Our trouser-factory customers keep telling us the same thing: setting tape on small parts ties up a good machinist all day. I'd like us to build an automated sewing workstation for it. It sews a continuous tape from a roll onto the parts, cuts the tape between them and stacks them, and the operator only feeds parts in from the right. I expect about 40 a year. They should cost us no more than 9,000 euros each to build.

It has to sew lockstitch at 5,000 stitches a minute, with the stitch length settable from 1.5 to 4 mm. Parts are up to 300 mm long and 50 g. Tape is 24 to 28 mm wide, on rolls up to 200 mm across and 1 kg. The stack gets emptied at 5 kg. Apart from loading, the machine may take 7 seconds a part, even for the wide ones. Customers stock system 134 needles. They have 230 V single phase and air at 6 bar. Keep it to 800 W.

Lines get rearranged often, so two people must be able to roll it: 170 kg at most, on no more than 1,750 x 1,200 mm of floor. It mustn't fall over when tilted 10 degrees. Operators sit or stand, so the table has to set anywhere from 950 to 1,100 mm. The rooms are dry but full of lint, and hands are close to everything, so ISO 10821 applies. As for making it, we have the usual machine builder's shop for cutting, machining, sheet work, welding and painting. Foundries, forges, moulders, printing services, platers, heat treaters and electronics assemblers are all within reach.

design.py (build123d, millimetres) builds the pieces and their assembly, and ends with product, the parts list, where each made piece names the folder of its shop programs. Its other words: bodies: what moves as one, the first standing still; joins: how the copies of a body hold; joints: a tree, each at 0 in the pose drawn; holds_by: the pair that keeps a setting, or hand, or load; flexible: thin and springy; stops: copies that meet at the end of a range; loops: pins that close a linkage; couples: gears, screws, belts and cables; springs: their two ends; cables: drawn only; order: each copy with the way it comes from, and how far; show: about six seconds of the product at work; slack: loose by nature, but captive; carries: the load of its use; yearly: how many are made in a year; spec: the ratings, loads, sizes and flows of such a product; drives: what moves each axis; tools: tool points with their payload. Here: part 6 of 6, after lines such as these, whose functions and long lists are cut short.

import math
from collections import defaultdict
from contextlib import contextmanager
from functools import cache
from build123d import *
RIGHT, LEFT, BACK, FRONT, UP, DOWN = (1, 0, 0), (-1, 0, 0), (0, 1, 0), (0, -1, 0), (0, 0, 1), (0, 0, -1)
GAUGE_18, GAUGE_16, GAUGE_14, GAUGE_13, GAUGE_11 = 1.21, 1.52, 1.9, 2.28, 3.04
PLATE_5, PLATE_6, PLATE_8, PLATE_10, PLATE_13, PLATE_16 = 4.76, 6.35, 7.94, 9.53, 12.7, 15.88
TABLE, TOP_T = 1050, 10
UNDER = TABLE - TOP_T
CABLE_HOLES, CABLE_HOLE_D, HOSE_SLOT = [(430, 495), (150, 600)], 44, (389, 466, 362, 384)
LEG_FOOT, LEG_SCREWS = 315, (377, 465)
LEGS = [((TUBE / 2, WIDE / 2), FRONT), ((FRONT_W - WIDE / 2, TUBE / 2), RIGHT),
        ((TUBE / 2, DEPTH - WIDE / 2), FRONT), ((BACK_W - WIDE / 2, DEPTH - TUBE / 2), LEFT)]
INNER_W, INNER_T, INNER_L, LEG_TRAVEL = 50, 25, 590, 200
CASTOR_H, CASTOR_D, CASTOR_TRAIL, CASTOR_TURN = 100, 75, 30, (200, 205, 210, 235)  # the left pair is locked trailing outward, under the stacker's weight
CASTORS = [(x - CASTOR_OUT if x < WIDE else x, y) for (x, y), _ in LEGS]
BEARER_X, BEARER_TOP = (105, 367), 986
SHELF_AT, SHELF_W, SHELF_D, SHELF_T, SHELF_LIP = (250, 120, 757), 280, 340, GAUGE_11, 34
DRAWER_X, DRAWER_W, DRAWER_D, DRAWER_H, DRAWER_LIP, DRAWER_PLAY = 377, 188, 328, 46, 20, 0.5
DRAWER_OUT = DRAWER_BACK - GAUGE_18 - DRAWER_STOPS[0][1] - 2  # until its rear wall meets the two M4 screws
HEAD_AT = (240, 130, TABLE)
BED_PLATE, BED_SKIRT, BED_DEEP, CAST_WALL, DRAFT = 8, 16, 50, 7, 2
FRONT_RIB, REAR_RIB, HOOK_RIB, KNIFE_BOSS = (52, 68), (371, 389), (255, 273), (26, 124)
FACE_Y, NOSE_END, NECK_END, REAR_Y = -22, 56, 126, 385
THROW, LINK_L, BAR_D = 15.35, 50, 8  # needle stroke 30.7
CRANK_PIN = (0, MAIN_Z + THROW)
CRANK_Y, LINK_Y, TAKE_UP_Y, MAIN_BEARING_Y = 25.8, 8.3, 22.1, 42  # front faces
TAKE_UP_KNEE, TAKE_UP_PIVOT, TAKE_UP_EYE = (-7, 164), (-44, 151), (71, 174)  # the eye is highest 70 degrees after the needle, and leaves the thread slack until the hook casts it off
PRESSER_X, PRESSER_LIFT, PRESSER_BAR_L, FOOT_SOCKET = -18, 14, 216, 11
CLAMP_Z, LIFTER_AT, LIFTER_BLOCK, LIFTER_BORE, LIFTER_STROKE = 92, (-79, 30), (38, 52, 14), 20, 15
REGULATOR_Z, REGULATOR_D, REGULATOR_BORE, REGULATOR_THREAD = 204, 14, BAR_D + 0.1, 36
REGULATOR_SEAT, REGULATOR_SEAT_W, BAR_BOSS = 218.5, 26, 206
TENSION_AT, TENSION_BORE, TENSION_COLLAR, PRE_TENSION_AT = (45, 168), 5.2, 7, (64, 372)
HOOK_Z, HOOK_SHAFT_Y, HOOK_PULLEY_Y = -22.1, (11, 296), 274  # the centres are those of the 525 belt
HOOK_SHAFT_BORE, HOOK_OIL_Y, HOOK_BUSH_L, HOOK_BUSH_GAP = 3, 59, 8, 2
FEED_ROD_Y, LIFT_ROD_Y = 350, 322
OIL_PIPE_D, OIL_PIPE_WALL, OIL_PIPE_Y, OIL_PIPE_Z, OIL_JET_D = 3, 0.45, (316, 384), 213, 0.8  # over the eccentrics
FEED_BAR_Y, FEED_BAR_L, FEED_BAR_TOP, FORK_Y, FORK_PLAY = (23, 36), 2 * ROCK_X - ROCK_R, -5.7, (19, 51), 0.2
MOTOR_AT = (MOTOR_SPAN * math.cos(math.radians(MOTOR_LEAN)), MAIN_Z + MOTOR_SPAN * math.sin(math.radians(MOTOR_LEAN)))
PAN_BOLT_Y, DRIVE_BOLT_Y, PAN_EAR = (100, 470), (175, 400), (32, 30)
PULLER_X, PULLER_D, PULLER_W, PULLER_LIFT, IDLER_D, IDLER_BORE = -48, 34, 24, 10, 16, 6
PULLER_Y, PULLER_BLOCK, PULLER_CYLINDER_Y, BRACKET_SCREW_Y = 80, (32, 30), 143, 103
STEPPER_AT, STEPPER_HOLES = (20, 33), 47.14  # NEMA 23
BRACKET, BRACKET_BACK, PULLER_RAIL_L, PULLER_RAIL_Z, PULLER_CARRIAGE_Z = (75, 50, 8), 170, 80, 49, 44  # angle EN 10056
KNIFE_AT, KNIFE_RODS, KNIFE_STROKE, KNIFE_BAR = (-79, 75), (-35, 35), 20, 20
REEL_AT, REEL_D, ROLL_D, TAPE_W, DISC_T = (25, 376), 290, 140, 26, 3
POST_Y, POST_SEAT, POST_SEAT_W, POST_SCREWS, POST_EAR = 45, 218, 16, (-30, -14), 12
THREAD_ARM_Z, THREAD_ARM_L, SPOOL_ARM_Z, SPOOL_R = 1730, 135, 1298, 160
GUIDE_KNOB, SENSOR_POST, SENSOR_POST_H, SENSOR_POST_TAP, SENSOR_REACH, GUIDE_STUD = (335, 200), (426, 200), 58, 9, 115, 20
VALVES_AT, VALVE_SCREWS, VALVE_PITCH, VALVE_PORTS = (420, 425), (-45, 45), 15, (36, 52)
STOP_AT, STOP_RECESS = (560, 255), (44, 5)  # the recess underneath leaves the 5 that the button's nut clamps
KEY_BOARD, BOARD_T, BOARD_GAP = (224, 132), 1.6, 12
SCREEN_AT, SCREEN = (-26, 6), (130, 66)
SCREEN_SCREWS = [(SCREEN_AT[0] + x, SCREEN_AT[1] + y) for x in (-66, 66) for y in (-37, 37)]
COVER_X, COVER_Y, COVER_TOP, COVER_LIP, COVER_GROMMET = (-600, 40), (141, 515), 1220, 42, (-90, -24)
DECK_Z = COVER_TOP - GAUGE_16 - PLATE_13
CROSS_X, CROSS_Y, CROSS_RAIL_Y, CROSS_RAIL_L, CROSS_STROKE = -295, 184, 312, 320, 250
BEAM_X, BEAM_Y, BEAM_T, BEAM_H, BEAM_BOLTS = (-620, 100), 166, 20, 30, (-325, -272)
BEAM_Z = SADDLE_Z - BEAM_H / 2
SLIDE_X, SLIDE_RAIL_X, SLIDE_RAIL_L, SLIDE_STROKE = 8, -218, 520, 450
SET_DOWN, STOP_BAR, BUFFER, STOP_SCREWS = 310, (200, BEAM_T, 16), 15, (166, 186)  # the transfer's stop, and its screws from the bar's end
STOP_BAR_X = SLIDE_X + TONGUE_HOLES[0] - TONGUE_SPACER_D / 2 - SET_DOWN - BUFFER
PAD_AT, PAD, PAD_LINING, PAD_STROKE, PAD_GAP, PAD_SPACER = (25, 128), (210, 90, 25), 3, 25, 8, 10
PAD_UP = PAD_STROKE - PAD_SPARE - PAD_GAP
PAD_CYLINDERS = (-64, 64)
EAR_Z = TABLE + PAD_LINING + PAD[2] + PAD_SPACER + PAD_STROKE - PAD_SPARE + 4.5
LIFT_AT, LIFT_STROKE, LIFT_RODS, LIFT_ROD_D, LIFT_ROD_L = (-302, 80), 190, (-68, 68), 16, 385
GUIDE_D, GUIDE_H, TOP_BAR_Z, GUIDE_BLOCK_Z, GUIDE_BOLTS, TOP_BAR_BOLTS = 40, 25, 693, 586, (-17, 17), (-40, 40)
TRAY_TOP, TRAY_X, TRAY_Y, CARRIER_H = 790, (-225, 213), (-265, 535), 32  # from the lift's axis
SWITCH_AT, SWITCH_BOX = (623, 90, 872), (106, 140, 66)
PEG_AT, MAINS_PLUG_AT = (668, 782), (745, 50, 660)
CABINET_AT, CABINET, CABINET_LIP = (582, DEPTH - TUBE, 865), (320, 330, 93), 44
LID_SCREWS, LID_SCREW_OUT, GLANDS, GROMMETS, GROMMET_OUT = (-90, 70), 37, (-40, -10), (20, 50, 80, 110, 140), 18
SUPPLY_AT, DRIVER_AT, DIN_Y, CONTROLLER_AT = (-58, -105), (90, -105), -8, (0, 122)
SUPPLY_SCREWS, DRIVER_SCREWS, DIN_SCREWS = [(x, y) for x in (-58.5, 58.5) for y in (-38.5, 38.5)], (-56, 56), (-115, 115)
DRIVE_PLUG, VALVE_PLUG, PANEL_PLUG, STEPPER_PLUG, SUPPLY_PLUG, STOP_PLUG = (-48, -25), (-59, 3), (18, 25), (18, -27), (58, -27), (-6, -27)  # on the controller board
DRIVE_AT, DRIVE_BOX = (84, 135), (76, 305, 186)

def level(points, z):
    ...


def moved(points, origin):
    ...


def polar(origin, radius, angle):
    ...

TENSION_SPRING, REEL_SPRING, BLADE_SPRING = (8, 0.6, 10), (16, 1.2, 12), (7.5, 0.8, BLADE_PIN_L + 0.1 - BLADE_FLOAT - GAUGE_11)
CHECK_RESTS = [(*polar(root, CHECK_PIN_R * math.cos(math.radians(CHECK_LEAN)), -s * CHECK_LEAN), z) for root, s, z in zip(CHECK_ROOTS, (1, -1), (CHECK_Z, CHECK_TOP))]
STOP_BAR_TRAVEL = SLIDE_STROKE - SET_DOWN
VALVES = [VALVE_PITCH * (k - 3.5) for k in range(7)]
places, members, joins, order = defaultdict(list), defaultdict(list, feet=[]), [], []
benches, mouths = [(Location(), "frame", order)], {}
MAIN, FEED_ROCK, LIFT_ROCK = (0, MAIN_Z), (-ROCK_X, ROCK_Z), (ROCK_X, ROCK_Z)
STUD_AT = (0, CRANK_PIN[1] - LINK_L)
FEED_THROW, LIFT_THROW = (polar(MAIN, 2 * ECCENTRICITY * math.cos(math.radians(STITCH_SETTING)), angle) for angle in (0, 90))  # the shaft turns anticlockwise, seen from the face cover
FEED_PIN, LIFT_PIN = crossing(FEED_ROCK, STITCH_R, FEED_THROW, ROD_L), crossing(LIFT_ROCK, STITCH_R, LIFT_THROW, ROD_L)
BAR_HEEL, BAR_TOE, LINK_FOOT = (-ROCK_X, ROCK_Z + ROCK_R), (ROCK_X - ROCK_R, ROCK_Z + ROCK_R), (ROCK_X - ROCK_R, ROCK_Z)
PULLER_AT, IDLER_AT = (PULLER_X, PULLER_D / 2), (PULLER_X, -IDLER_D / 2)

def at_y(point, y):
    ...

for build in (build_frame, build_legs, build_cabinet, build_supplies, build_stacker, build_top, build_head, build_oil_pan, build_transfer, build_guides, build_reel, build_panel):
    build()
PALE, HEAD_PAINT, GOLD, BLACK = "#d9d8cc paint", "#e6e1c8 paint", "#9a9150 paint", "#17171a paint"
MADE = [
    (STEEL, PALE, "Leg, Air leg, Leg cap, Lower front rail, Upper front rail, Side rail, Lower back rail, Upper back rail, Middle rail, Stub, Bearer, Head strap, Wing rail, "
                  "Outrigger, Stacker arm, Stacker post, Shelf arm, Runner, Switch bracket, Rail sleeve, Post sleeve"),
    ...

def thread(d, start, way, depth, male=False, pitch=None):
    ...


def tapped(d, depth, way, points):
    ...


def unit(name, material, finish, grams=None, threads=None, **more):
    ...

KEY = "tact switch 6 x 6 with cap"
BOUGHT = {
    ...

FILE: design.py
    "Servo drive": unit("sewing servo drive 230 V 750 W, 9 A peak, in its box", "aluminium", "#a9aba3 paint", 3600,
                        tapped(6, 14, DOWN, [(BEARER_X[0] - DRIVE_AT[0], y - DRIVE_AT[1], 0) for y in DRIVE_BOLT_Y])),
    "Power supply": unit("enclosed power supply 24 V 150 W, 6.5 A", "aluminium", "aluminium", 480, tapped(3, 4, UP, level(SUPPLY_SCREWS, 0))),
    "Stepper driver": unit("stepper driver 24 V 4.2 A", "aluminium", BLACK, 280),
    "Mounting rail": unit("top-hat rail EN 60715, 35 x 7.5", "steel", "zinc steel"),
    "Circuit breaker": unit("circuit breaker C6, two poles, with rail clip", "PA6", "white plastic", 220),
    "Mains filter": unit("mains filter 230 V 6 A, with rail clip", "aluminium", "aluminium", 240),
    "Contactor": unit("contactor 9 A, coil 24 V, auxiliary contact, with rail clip", "PA6", "grey plastic", 240),
    "Terminal row": unit("ten terminals 2.5 mm2 with earth terminals, with rail clip", "PA6", "grey plastic", 110),
    "Display": unit("graphic LCD module 240 x 128, 5 V", "glass", "#121a16 plastic", 140, tapped(3, 6, UP, level(moved(SCREEN_SCREWS, (-SCREEN_AT[0], -SCREEN_AT[1])), 0))),
    **{name: unit(f"{KEY}, {name.split()[0].lower()}", "PBT", f"{colour} plastic", 2) for name, colour in
       (("Red key", "#d0452a"), ("Grey key", "#77796a"), ("Yellow key", "#d6c42e"), ("Function key", "#5a5c58"))},
}
PLANNED_THREADS = {
    "Arm": [thread(REGULATOR_D, (PRESSER_X, 0, REGULATOR_SEAT), DOWN, REGULATOR_SEAT - BAR_BOSS, False, 1)],
    "Regulator": [thread(REGULATOR_D, (0, 0, 0), UP, REGULATOR_THREAD, True, 1)],
    "Tension stud": [thread(4, (0, 0, -1.5), DOWN, 5.5, True), thread(4, (0, 0, TENSION_COLLAR + 11.5), UP, 14.5, True)],
    "Reel spindle": [thread(8, (0, 0, -60), UP, 26, True), thread(10, (0, 0, POST_Y - PLATE_13 / 2 + 3), UP, 9, True)],
    "Reel knob": [thread(8, (0, 0, -12), UP, 12)],
    "Reel post": [thread(10, (REEL_AT[0], REEL_AT[1] - POST_SEAT, 0), UP, PLATE_13)],
    "Spool pin": [thread(6, (0, 0, -2), DOWN, 9, True)],
    "Spool arm": [thread(6, (SPOOL_R, 0, 0), UP, PLATE_10)],
    "Sensor post": [thread(5, (0, 0, -2), DOWN, GUIDE_STUD - 2, True)],
    "Guide bar": [thread(5, (SENSOR_POST[0] - GUIDE_KNOB[0], 0, 0), DOWN, 8)],
}


def on_head(point, y=0):
    return list(Vector(HEAD_AT) + Vector(at_y(point, y)))


def pin_joint(name, on, moves, point, y):
    return {"name": name, "type": "hinge", "on": on, "moves": moves, "at": on_head(point, y), "axis": BACK}


def slide(name, on, moves, at, axis, low, high, **more):
    return {"name": name, "type": "slide", "on": on, "moves": moves, "at": list(at), "axis": axis, "range": [low, high], **more}


def pin_loop(a, b, point, y):
    return {"between": [a, b], "at": on_head(point, y), "axis": BACK}


def castor_joints(k):
    at, turn, n = CASTORS[k], CASTOR_TURN[k], k + 1
    return [{"name": f"swivel {n}", "type": "hinge", "on": "feet", "moves": f"fork {n}", "at": [*at, CASTOR_H], "axis": UP},
            {"name": f"wheel {n}", "type": "hinge", "on": f"fork {n}", "moves": f"wheel {n}", "at": [*polar(at, CASTOR_TRAIL, turn), CASTOR_D / 2], "axis": [*polar((0, 0), 1, turn + 90), 0]}]


def air_drive(joint, fixed, moving, push, speed):
    return {"joint": joint, "by": [f"{fixed}-1", f"{moving}-1"], "rated": round(0.7 * push), "peak": push, "speed": speed}


def spring(name, k, body, end, start=(0, 0, 0)):
    """Its ends are given in the piece's coordinates."""
    return {"copy": f"{name}-{k}", **{key: [body, list((places[name][k - 1] * Pos(point)).position)] for key, point in (("from", start), ("to", end))}}


# ---- Cables and hoses
# Supply: 230 V, 6 A. Plug, cord 3 x 1.5, main switch, breaker C6, filter, terminal row; cabinet, lid, frame and head each have an earth wire from there.
#   230 V through two poles of the contactor: servo drive (9 A peak, from its own link), cord 3 x 1.5, whose earth core goes on to the terminal row.
#   24 V, 6.5 A, from the power supply: controller board (0.3 A), valve coils (8 x 1 W), sensors, safety relay; through the contactor's third pole, the stepper driver (2.8 A).
#   5 V, 0.5 A, from the controller board's regulator: its processor, the key board and the display.
# Servo motor and its encoder: servo drive, 4 x 0.75 and 4 x 2 x 0.14 screened. Speed, enable and needle position: controller board, 6 x 0.25.
# Stepper motor: stepper driver, 4 x 0.75. Step and direction: controller board.
# Seven valves with eight coils: the controller board's drivers: its inputs. Both through the valve terminal's 20-core cable.
# Stop button, 4 x 0.5: its two contacts are the safety relay's two channels. One output feeds the contactor's coil, one the dump valve; they cut both motors and vent the air.
#   After a stop or a power cut both stay off until the reset button on the panel is pressed (two cores of the panel's cable); then the soft-start valve fills the cylinders slowly.
#   The contactor's auxiliary contact tells the board, which drops its valves and waits for a start key.
# Air, 6 bar: hose, filter regulator, dump valve, valve terminal. The tray's valve has a closed centre, which holds the pile; the pad's has a regulator, set for 40 N.
# Oil: pan, strainer, pump; one tube to the hook shaft's front bushes and on through the shaft to the hook and the rear bush, one to the pipe over the eccentrics; it drips back into the pan.
def lead(d, *points, finish="black rubber"):
    """Runs between two ends and rounds each corner as widely as it can. A point lies on the frame unless it names its body."""
    bodies = [point[0] if isinstance(point[0], str) else "frame" for point in points]
    at = [Vector(point[-3:]) for point in points]
    ways = [(b - a).normalized() for a, b in zip(at, at[1:])]
    room = [(b - a).length * (0.9 if k in (0, len(ways) - 1) else 0.5) for k, (a, b) in enumerate(zip(at, at[1:]))]
    through = [(bodies[0], at[0], ways[0])]
    for k in range(1, len(ways)):
        reach = min(room[k - 1], room[k])
        if (at[k] - ways[k - 1] * reach - through[-1][1]).length > 1:
            through.append((bodies[k], at[k] - ways[k - 1] * reach, ways[k - 1]))
        through.append((bodies[k], at[k] + ways[k] * reach, ways[k]))
    return {"d": d, "finish": finish, "through": [[body, list(point), list(way)] for body, point, way in [*through, (bodies[-1], at[-1], ways[-1])]]}

def shifted(points, dx=0, dy=0, dz=0):
    return [(*point[:-3], point[-3] + dx, point[-2] + dy, point[-1] + dz) for point in points]


def into(key, straight=22):
    """The last run of a hose or wire, into its fitting or terminal."""
    body, at, way = mouths[key]
    return [(body, *(at + way * straight)), (body, *at)]


def from_valve(k, port, down=True):
    x, y, z = VALVES_AT[0] + VALVES[k], VALVES_AT[1] - 29, TABLE + VALVE_PORTS[port]
    fall = y - 18 - 10 * port
    return [(x, y, z), (x, fall, z), *([(x, fall, UNDER - 28)] if down else [])]


def to_terminal(x, dy=0):
    """Up through the top to a socket at the back of the valve terminal."""
    x, y = CABLE_HOLES[0][0] + x, CABLE_HOLES[0][1] + dy
    return [(x, y, UNDER - 34), (x, y, TABLE + 18), (x, VALVES_AT[1] + 25, TABLE + 18)]


def into_cabinet(k):
    x, y, z = CABINET_AT[0] - CABINET[0] / 2, CABINET_AT[1] - GROMMET_OUT, CABINET_AT[2] + (GLANDS + GROMMETS)[k]
    return [(x - 75, y, z), (x - 14, y, z), (x + 34, y, z)] if k < len(GLANDS) else [(x - 28, y, z), (x + 28, y, z)]


def to_controller(plug):
    x, z = CABINET_AT[0] + CONTROLLER_AT[0] + plug[0], CABINET_AT[2] + CONTROLLER_AT[1] + plug[1]
    return [(x, 662, z), (x, CABINET_AT[1] - GAUGE_14 - 8 - BOARD_T, z)]


def cores(colours, *points):
    """Two single wires side by side."""
    beside = shifted(points, dx=3.8)
    return [lead(2.8, *points, finish=f"{colours[0]} plastic"), lead(2.8, beside[0], *shifted(beside[1:-1], dy=-3), beside[-1], finish=f"{colours[1]} plastic")]


def link(colours, x0, z0, x1, z1, y, over):
    """From one unit on the rail to another."""
    return cores(colours, (x0, y, z0), (x0, y, over), (x1, y, over), (x1, y, z1))


def from_supply(z):
    return [(451, 697.1, z), (451, 675, z)]


def hank(turns):
    """The mains cord, hung in turns on its peg."""
    x, z = PEG_AT
    for k in range(turns):
        y, half, drop = SWITCH_AT[1] - 6 - 8.5 * (k % 5), 46 + 6 * (k * 3 % 5), 150 + 9 * (k * 2 % 5)
        top = z + 9 + 6 * (k // 5)
        yield from [(x - 28, y, top), (x + 28, y, top), (x + half, y, z - 0.7 * drop), (x + half / 2, y, z - drop), (x - half / 2, y, z - drop), (x - half, y, z - 0.7 * drop)]


def from_gland(x):
    at = (SWITCH_AT[0] + x, SWITCH_AT[1] - 24, SWITCH_AT[2] + SWITCH_BOX[1] / 2 + 2)
    return [at, *shifted([at], dz=10), *shifted([at], dz=62)]


GREY, EARTH, MAINS, LOW_VOLTS = "#c4c4b6 rubber", "#9bb52a plastic", ("brown", "blue"), ("red", "black")
DRIVE_BACK = DRIVE_AT[1] + DRIVE_BOX[1]
TO_TRANSFER = [(400, 556, 1010), (70, 556, 1010), (40, 556, 966), (-40, 556, 966), (-120, 556, 1120), (-130, 540, 1190), (-120, 470, 1190)]
TO_BEAM = [(-50, 340, 1190), ("beam", -110, 236, 1160)]
PAD_LOOP = [(-90, 180, 1196), (-90, 102, 1196), (-250, 100, 1196), ("carriage", -250, 96, 1112), ("carriage", -120, 74, 1110)]  # 610 long; the tees get 350 from the grommet at most
TO_TRAY = [(405, 530, 900), (385, 550, 700), (250, 460, 550), (0, 300, 505), (-170, 185, 570), (-196, 130, 640)]
BY_AIR_UNIT = [(90, -24, 842), (200, 80, 864), (380, 330, 862), (430, 480, 900)]
cables = [
    lead(8, *from_gland(30), (750, 70, 1004), (700, 78, 830), (716, 82, 690), (668, 84, 630), (618, 84, 690), *hank(7), (640, 46, 792), (700, 46, 792), *shifted([MAINS_PLUG_AT], dz=60),
         ("plug", *MAINS_PLUG_AT[:2], MAINS_PLUG_AT[2] - 20), finish=GREY),
    lead(8, *from_gland(-26), (570, 330, 1004), (347, 600, 825), *into_cabinet(0), (456, 630, 815), (456, 630, 740), (506, 668, 740), (506, 668, 817)),
    lead(8, (70, DRIVE_BACK, 800), (70, 520, 800), (260, 680, 850), *into_cabinet(1), (462, 632, 850), (470, 632, 776), (603, 640, 760), (603, 676, 790), (603, 676, 827)),  # servo drive, to the contactor
    lead(2.8, (606, 676, 812), (640, 682, 816), (650, 690, 820), (650, 690, 833), finish=EARTH),
    lead(5, ("puller carriage", 270, 266, 1083), ("puller carriage", 270, 296, 1083), (325, 350, 1070), (335, 490, 1075), (415, 495, 1075), (415, 495, 1000), (394, 640, 890),
         *into_cabinet(2), (456, 660, 805), (660, 660, 812), (670, 692, 812), (670, 692, 792)),
    lead(5, (*STOP_AT, TABLE - 44), (*STOP_AT, TABLE - 74), (394, 620, 915), *into_cabinet(3), (480, 664, 938), (688, 668, 938), (688, 668, 902)),  # stop button, to the safety relay
    lead(5, (98, DRIVE_BACK, 800), (98, 510, 800), (200, 590, 850), (394, 630, 945), *into_cabinet(4), (480, 662, 950), *to_controller(DRIVE_PLUG)),
    lead(8, *to_terminal(8, 12)[::-1], (400, 590, 1006), (394, 640, 975), *into_cabinet(5), (470, 650, 984), *to_controller(VALVE_PLUG)),
    lead(5, (420, 334.6, 1160), (420, 440, 1160), (424, 508, 1120), (424, 508, 1048), (424, 508, 1010), (394, 600, 1012), *into_cabinet(6), (490, 662, 1016), *to_controller(PANEL_PLUG)),
    *link(MAINS, 498, 897, 532, 895, 694, 913),  # breaker to filter
    *link(MAINS, 552, 895, 624, 881, 704, 913),  # filter to terminals
    *link(MAINS, 636, 881, 604, 887, 694, 905),  # terminals to contactor
    *link(LOW_VOLTS, 584, 827, 640, 792, 700, 815),  # contactor to stepper driver
    *link(LOW_VOLTS, 690, 902, 590, 887, 684, 918),  # safety relay to the contactor's coil
    *link(LOW_VOLTS, 573, 827, 688, 812, 670, 800),  # 24 V, on to the safety relay
    lead(3, *shifted(to_controller(PANEL_PLUG)[::-1], dx=5), (660, 662, 1000), (697, 668, 950), (697, 668, 902)),  # reset, from the plug of the panel's cable
    lead(3, (570, 361, 1182), (520, 361, 1182), (420, 345, 1160), (420, 372, 1160)),  # reset, in the panel
    *cores(MAINS, *from_supply(726), (606, 674, 740), (608, 675, 796), (626, 690, 812), (626, 690, 833)),  # terminals to power supply
    *cores(LOW_VOLTS, *from_supply(782), (573, 680, 796), (573, 680, 827)),  # power supply to contactor
    *cores(LOW_VOLTS, *from_supply(795), (468, 674, 850), (468, 674, 942), (590, 662, 946), *to_controller(SUPPLY_PLUG)),
    lead(2.8, (672, 696, 881), (672, 696, 900), (700, 680, 932), *into("cabinet earth"), finish=EARTH),
    lead(2.8, (654, 696, 881), (654, 668, 925), (560, 640, 900), (500, 640, 985), (450, 645, 975), *into("lid earth"), finish=EARTH),  # long enough to lay the lid aside
    lead(2.8, (666, 696, 881), (666, 672, 928), (470, 670, 928), (450, 697, 918.8), (400, 697, 918.8), (330, 600, 965), *into("frame earth"), finish=EARTH),
    lead(2.8, (660, 696, 881), (660, 675, 925), (470, 673, 925), (450, 697, 911.2), (402, 697, 911.2), (398, 600, 915), (388, 420, 1000), (360, 345, 1000), *into("head earth", 30), finish=EARTH),
    lead(4, (578, 672, 887), (578, 655, 905), *to_controller(STOP_PLUG), finish=GREY),  # auxiliary contact
    lead(4, (708, 690, 792), (708, 690, 916), (660, 660, 946), *to_controller(STEPPER_PLUG), finish=GREY),
    *[lead(d, (142, y, 1310), (108, y, 1310), (120, y + 40, 1220), (150 + dx, 600, 1130), (150 + dx, 600, 930), (84 + dx, 520, 870), (84 + dx, DRIVE_BACK, 870)) for d, y, dx in ((7, 424, 8), (6, 396, -8))],
    lead(3, (176, 120, 1113.5), (176, 134, 1113.5), (156, 165, 1119), (156, 290, 1119), (160, 330, 1125), (165, 368, 1125), (320, 368, 1120), (342, 476, 1062), (374, 476, 1062), (374, 450, 1062)),
    lead(3, (353, 154, 1118), (375, 168, 1124), (470, 230, 1124), (516, 330, 1060), (512, 476, 1060), (476, 476, 1062), (476, 450, 1062)),
    lead(3, *into("pile", 40)[::-1], (-505, 460, 1050), (-500, 524, 1050), (-460, 524, 1025), (-60, 524, 1025), (-30, 545, 965), (40, 568, 958), (72, 568, 1004), (390, 568, 1010), *to_terminal(-12, -10), finish=GREY),
    lead(3, (163.5, 181, 972), (180, 176, 972), (230, 176, 966), (310, 230, 975), (335, 300, 1012), (400, 440, 1012), *to_terminal(-6, -14)),
    lead(4, (-25, -23, 998), (-25, -23, 1028), (60, -26, 1028), (36, -26, 880), *shifted(BY_AIR_UNIT[:2], dx=8, dz=8), (392, 330, 868), (396, 560, 880), (400, 697, 918), (450, 697, 918), (480, 684, 944),
         (697, 690, 944), (697, 690, 902)),  # dump valve, from the safety relay
    lead(6, (-24, -34, 918), (-24, -34, 850), *BY_AIR_UNIT, *to_terminal(16, -2)),
    lead(8, (-24, -12, 918), (-24, -12, 840), (-12, 70, 780), (14, 72, 690), (15, 72, 456), (15, 150, 455), (15, 600, 456), (50, 650, 462), (100, 696, 397), (170, 696, 397), (225, 696, 397), (225, 690, 290), (380, 690, 290), (375, 696, 397), (315, 696, 397), (262, 696, 397),
         (255, 680, 320), (190, 680, 275), finish=GREY),
    lead(4, *from_valve(0, 0, False), (325, 345, 1100), (290, 345, 1155), (165, 335, 1160), *into("presser", 40)),
    *[hose for port in (0, 1) for hose in (
        lead(4, *from_valve(1, port, False), (340, 335 - 6 * port, 1066 + 14 * port), (280, 350, 1075 + 25 * port), *into(f"puller {port}", 45)),
        lead(4, *from_valve(2, port), (330, 290 - 8 * port, 1004), (280, 205, 984 - 40 * port), *into(f"knife {port}", 30)))],
    lead(4, *from_valve(3, 0), (408, 460, 1000), *TO_TRAY, (-200, 30, 677), *into("tray 0")),
    lead(4, *from_valve(3, 1), (408, 460, 994), *TO_TRAY[:4], (-190, 110, 520), (-225, 28, 512), (-302, 28, 502), *into("tray 1")),
    lead(12, *TO_TRAY),  # spiral wrap
    lead(4, *from_valve(4, 0), *shifted(TO_TRANSFER[:-1], -10, -10), *into("push-off 0", 45)),
    lead(4, *from_valve(4, 1), *shifted(TO_TRANSFER, -6, -6), (-190, 400, 1194), *into("push-off 1", 25)),
    lead(3, *to_terminal(5, -12)[::-1], *shifted(TO_TRANSFER[:-1], -6, -6, 4), (-180, 460, 1186), (-231.5, 460, 1186)),
    lead(4, *from_valve(5, 0), *shifted(TO_TRANSFER, -2, -2), *TO_BEAM, ("beam", -380, 222, 1160), ("beam", -405, 220, 1186), *into("transfer 0")),
    lead(4, *from_valve(5, 1), *shifted(TO_TRANSFER, 2, 2), TO_BEAM[0], *into("transfer 1", 45)),
    lead(3, *to_terminal(10, -10)[::-1], *shifted(TO_TRANSFER, 0, 0, 4), *shifted(TO_BEAM, 5), ("beam", -105, 213, 1160)),
    *[hose for port in (0, 1) for hose in (
        lead(4, *from_valve(6, port), *shifted(TO_TRANSFER, 6 + 4 * port, 6 + 4 * port), (-90, 300, 1196), *shifted(PAD_LOOP, dz=2.2 - 4.4 * port),
             *shifted(into(f"pad {port}", 28)[:1], -70, -28), *shifted(into(f"pad {port}", 28)[:1], 0, -28), *into(f"pad {port}", 28)),
        lead(4, into(f"onward {port}")[1], into(f"second pad {port}")[1]))],
    lead(11, (-90, COVER_Y[0] + 3, 1196), *PAD_LOOP[1:]),  # spiral wrap
    lead(4, *shifted([(10, 244, -46), (26, 244, -46), (28, 150, -54), (44, 90, -55)], *HEAD_AT), *into("hook oil", 28), finish="clear"),
    lead(4, *shifted([(10, 244, -38), (24, 244, -36), (18, 238, -18), (18, 258, -18), (18, 280, -18), (16, 305, -14), (14, 305, 60), (28, 301, 150), (28, 301, OIL_PIPE_Z), (0, 301, OIL_PIPE_Z), (0, OIL_PIPE_Y[0], OIL_PIPE_Z)], *HEAD_AT), finish="clear"),
    lead(0.5, (-30, 530, 1420), (-29, 530, 1700), (-29, 530, 1745), (38.5, 530, 1745), (38.5, 530, 1722), (48, 528, 1706),  # the thread: cone and mast
         (286, 497, 1294), (296, 505, 1286.9), (304, 511, 1286.9), (312, 503, 1286.9), (307, 488, 1286.9), (287, 176, 1272), (287, 168, 1266), (287, 168, 1254),  # pre-tension and the guard's eye
         (285, 170, 1232), (285, 171, 1214), (285, 178, 1214), (285, 189, 1226), (285, 194, 1226), (285, 194, 1220),  # discs and check spring
         (304, 177, 1146), (306, 174, 1139), (306, 160, 1139), (306, 160, 1143), (306, 160, 1152),
         *[("take-up", *point) for point in shifted([(-0.5, 29, -5), (0, 29, 0), (0, 18, 0), (-0.5, 18, -5)], *on_head(TAKE_UP_EYE))], (306, 151, 1152), (306, 151, 1143), (300, 148, 1136),
         *[("needle bar", *point) for point in ((250, 130, 1108.5), (234, 130, 1108.5), (234, 127, 1100), (240, 126, 1069.2), (240, 130, 1069.2))], finish="black fabric"),
]

product = {
    "name": "Automated tape-setting sewing workstation",
    "yearly": 40,
    "pieces": {
        **{name: {"folder": name.lower().replace(" ", "_").replace("-", "_"), "material": material, "finish": finish,
                  **({"threads": PLANNED_THREADS[name]} if name in PLANNED_THREADS else {}), **({"flexible": True} if name == "Check spring" else {})}
           for material, finish, names in MADE for name in names.split(", ")},
        **BOUGHT,
    },
    "bodies": dict(members),
    "joins": joins,
    "joints": [
        slide("height", "feet", "frame", (*LEGS[0][0], LEG_FOOT), UP, -LEG_TRAVEL, LEG_TRAVEL, holds_by=["Nut bar-1", "Inner leg-1"]),  # each of the four legs is set by itself; one joint
        pin_joint("main shaft", "frame", "main shaft", MAIN, MAIN_BEARING_Y),  # it sews in the negative sense
        pin_joint("servo rotor", "frame", "servo rotor", MOTOR_AT, REAR_Y),
        pin_joint("hook", "frame", "hook shaft", (0, HOOK_Z), FRONT_RIB[0]),
        pin_joint("crank pin", "main shaft", "needle link", CRANK_PIN, LINK_Y),
        slide("needle", "frame", "needle bar", on_head(STUD_AT), UP, -2 * THROW, 0),
        pin_joint("take-up", "main shaft", "take-up", CRANK_PIN, TAKE_UP_Y),
        pin_joint("take-up link", "frame", "take-up link", TAKE_UP_PIVOT, TAKE_UP_Y),
        pin_joint("feed rod", "main shaft", "feed rod", FEED_THROW, FEED_ROD_Y),
        pin_joint("lift rod", "main shaft", "lift rod", LIFT_THROW, LIFT_ROD_Y),
        pin_joint("feed rock", "frame", "feed rock", FEED_ROCK, FRONT_RIB[0]),
        pin_joint("lift rock", "frame", "lift rock", LIFT_ROCK, FRONT_RIB[0]),
        pin_joint("feed bar", "feed rock", "feed bar", BAR_HEEL, FEED_BAR_Y[1]),
        pin_joint("lift link", "lift rock", "lift link", LINK_FOOT, FEED_BAR_Y[1]),
        slide("presser lift", "frame", "presser", on_head((PRESSER_X, CLAMP_Z)), UP, 0, PRESSER_LIFT),
        slide("puller lift", "frame", "puller carriage", on_head((PULLER_X, PULLER_CARRIAGE_Z), BRACKET_BACK), UP, 0, PULLER_LIFT),
        pin_joint("puller", "puller carriage", "puller", PULLER_AT, PULLER_Y),
        pin_joint("stepper rotor", "puller carriage", "stepper rotor", STEPPER_AT, PULLER_Y),
        pin_joint("idle roller", "frame", "idle roller", IDLER_AT, 0),
        slide("knife", "frame", "knife", on_head((KNIFE_AT[0], 0), KNIFE_AT[1]), DOWN, 0, KNIFE_STROKE),
        slide("push-off", "frame", "beam", (CROSS_X, CROSS_Y, DECK_Z), BACK, 0, CROSS_STROKE),
        slide("transfer", "beam", "carriage", (SLIDE_X, BEAM_Y, BEAM_Z), LEFT, 0, SLIDE_STROKE, after={"transfer stop": STOP_BAR_TRAVEL}),
        slide("transfer stop", "beam", "stop bar", (STOP_BAR_X, BEAM_Y + BEAM_T / 2, BEAM_Z - BEAM_H / 2), LEFT, 0, STOP_BAR_TRAVEL, holds_by=["Beam-1", "Stop bar-1"]),
        slide("pad", "carriage", "pad", (SLIDE_X + PAD_CYLINDERS[0], PAD_AT[1], EAR_Z), UP, -PAD_GAP, PAD_UP),
        slide("tray", "frame", "tray", (*LIFT_AT, TOP_BAR_Z), UP, 0, LIFT_STROKE),
        {**pin_joint("reel", "frame", "reel", REEL_AT, 0), "holds_by": ["Felt washer-1", "Front disc-1"]},
        {"name": "main switch", "type": "hinge", "on": "frame", "moves": "main switch", "at": [SWITCH_AT[0] - 3, SWITCH_AT[1] - SWITCH_BOX[2], SWITCH_AT[2] - 4], "axis": FRONT,
         "range": [0, 90], "holds_by": ["Switch box-1", "Switch handle-1"]},
        slide("stop button", "frame", "stop button", (*STOP_AT, TABLE), DOWN, 0, 4, holds_by=["Stop switch-1", "Stop button-1"]),
        slide("drawer", "frame", "drawer", (DRAWER_X, *SHELF_AT[1:]), FRONT, 0, DRAWER_OUT, holds_by=["Drawer magnet-1", "Drawer-1"]),
        {"name": "plug", "type": "ball", "on": "frame", "moves": "plug", "at": list(MAINS_PLUG_AT), "axis": UP, "slack": True},
        *[joint for k in range(4) for joint in castor_joints(k)],
    ],
    "stops": [
        {"joint": "drawer", "at": 0, "between": ["Drawer-1", "Drawer magnet-1"]},
        {"joint": "drawer", "at": DRAWER_OUT, "between": ["Drawer-1", "Cap screw M4x20-1"]},
        {"joint": "transfer stop", "at": 0, "between": ["Stop bar-1", "Cap screw M6x30-2"]},
        {"joint": "transfer stop", "at": STOP_BAR_TRAVEL, "between": ["Stop bar-1", "Cap screw M6x30-1"]},
    ],
    "loops": [
        pin_loop("needle link", "needle bar", STUD_AT, LINK_Y),
        pin_loop("take-up", "take-up link", TAKE_UP_KNEE, TAKE_UP_Y),
        pin_loop("feed rod", "feed rock", FEED_PIN, FEED_ROD_Y),
        pin_loop("lift rod", "lift rock", LIFT_PIN, LIFT_ROD_Y),
        pin_loop("lift link", "feed bar", BAR_TOE, FEED_BAR_Y[1]),
    ],
    "couples": [
        {"follows": "servo rotor", "drive": "main shaft", "between": ["Motor pulley-1", "Main pulley-1"], "belt": "Motor belt-1"},
        {"follows": "hook", "drive": "main shaft", "between": ["Hook pulley-1", "Hook drive pulley-1"], "belt": "Hook belt-1"},
        {"follows": "stepper rotor", "drive": "puller", "between": ["Stepper pulley-1", "Puller pulley-1"], "belt": "Puller belt-1"},
        {"follows": "idle roller", "drive": "puller", "between": ["Idle roller-1", "Puller roller-1"], "friction": True},
    ],
    "springs": [{"copy": "Presser spring-1", "from": ["frame", on_head((PRESSER_X, REGULATOR_Z))], "to": ["presser", on_head((PRESSER_X, CLAMP_Z + PLATE_10))]},
                *[spring("Tension spring", k, "frame", (0, 0, TENSION_SPRING[2])) for k in (1, 2)], spring("Reel spring", 1, "frame", (0, 0, REEL_SPRING[2])),
                *[spring("Blade spring", k, "knife", (0, 0, BLADE_SPRING[2])) for k in (1, 2)], spring("Check spring", 1, "frame", *CHECK_RESTS)],
    "drives": [
        {"joint": "main shaft", "by": ["Servo motor-1", "Servo rotor-1"], "rated": 1.9, "peak": 5.7, "speed": 30000},
        {"joint": "puller", "by": ["Stepper motor-1", "Stepper rotor-1"], "rated": 1.5, "peak": 2.3, "speed": 1400},
        air_drive("presser lift", "Presser cylinder", "Presser piston", 141, 100),
        air_drive("puller lift", "Puller cylinder", "Puller piston", 90, 100),
        air_drive("knife", "Knife cylinder", "Knife piston", 483, 200),
        air_drive("transfer", "Slide cylinder", "Slide slider", 121, 600),
        air_drive("push-off", "Cross cylinder", "Cross slider", 121, 500),
        air_drive("pad", "Pad cylinder", "Pad piston", 180, 125),
        air_drive("tray", "Lift cylinder", "Lift piston", 295, 100),
    ],
    "tools": [{"on": "Pad-1", "at": [*PAD_AT, TABLE + PAD_GAP], "payload_kg": 0.05}, {"on": "Tray-1", "at": [*LIFT_AT, TRAY_TOP], "payload_kg": 5}],
    "cables": cables,
    "order": order,
    "show": [
        {"move": {"main shaft": -2160, "puller": 52, "reel": 13, "pad": PAD_UP, "tray": LIFT_STROKE * 0.7}, "seconds": 1.6, "steady": True},
        {"move": {"pad": -PAD_GAP, "knife": KNIFE_STROKE}, "seconds": 0.4},
        {"move": {"knife": 0, "presser lift": PRESSER_LIFT, "puller lift": PULLER_LIFT}, "seconds": 0.3},
        {"move": {"transfer": SET_DOWN}, "seconds": 0.8},
        {"move": {"push-off": CROSS_STROKE}, "seconds": 0.6},
        {"move": {"pad": PAD_UP}, "seconds": 0.2},
        {"move": {"push-off": 0}, "seconds": 0.6},
        {"move": {"pad": -PAD_GAP}, "seconds": 0.2},
        {"move": {"push-off": CROSS_STROKE}, "seconds": 0.6},  # the second stroke sweeps the rest of a wide part over the edge
        {"move": {"pad": PAD_UP}, "seconds": 0.2},
        {"move": {"push-off": 0, "transfer": 0, "presser lift": 0, "puller lift": 0, "tray": 0}, "seconds": 1.4},
    ],
    "carries": [{"on": ["Tray-1"], "newtons": 50}],
    "spec": {"grams": 152000, "volts": 230, "watts": 800,
             "flows": [{"of": "oil", "bar": 0.5, "in": on_head((0, 8 - BED_DEEP), HOOK_OIL_Y), "out": on_head((0, HOOK_Z), HOOK_SHAFT_Y[0] + 2), "bore": 0.8}]},
}
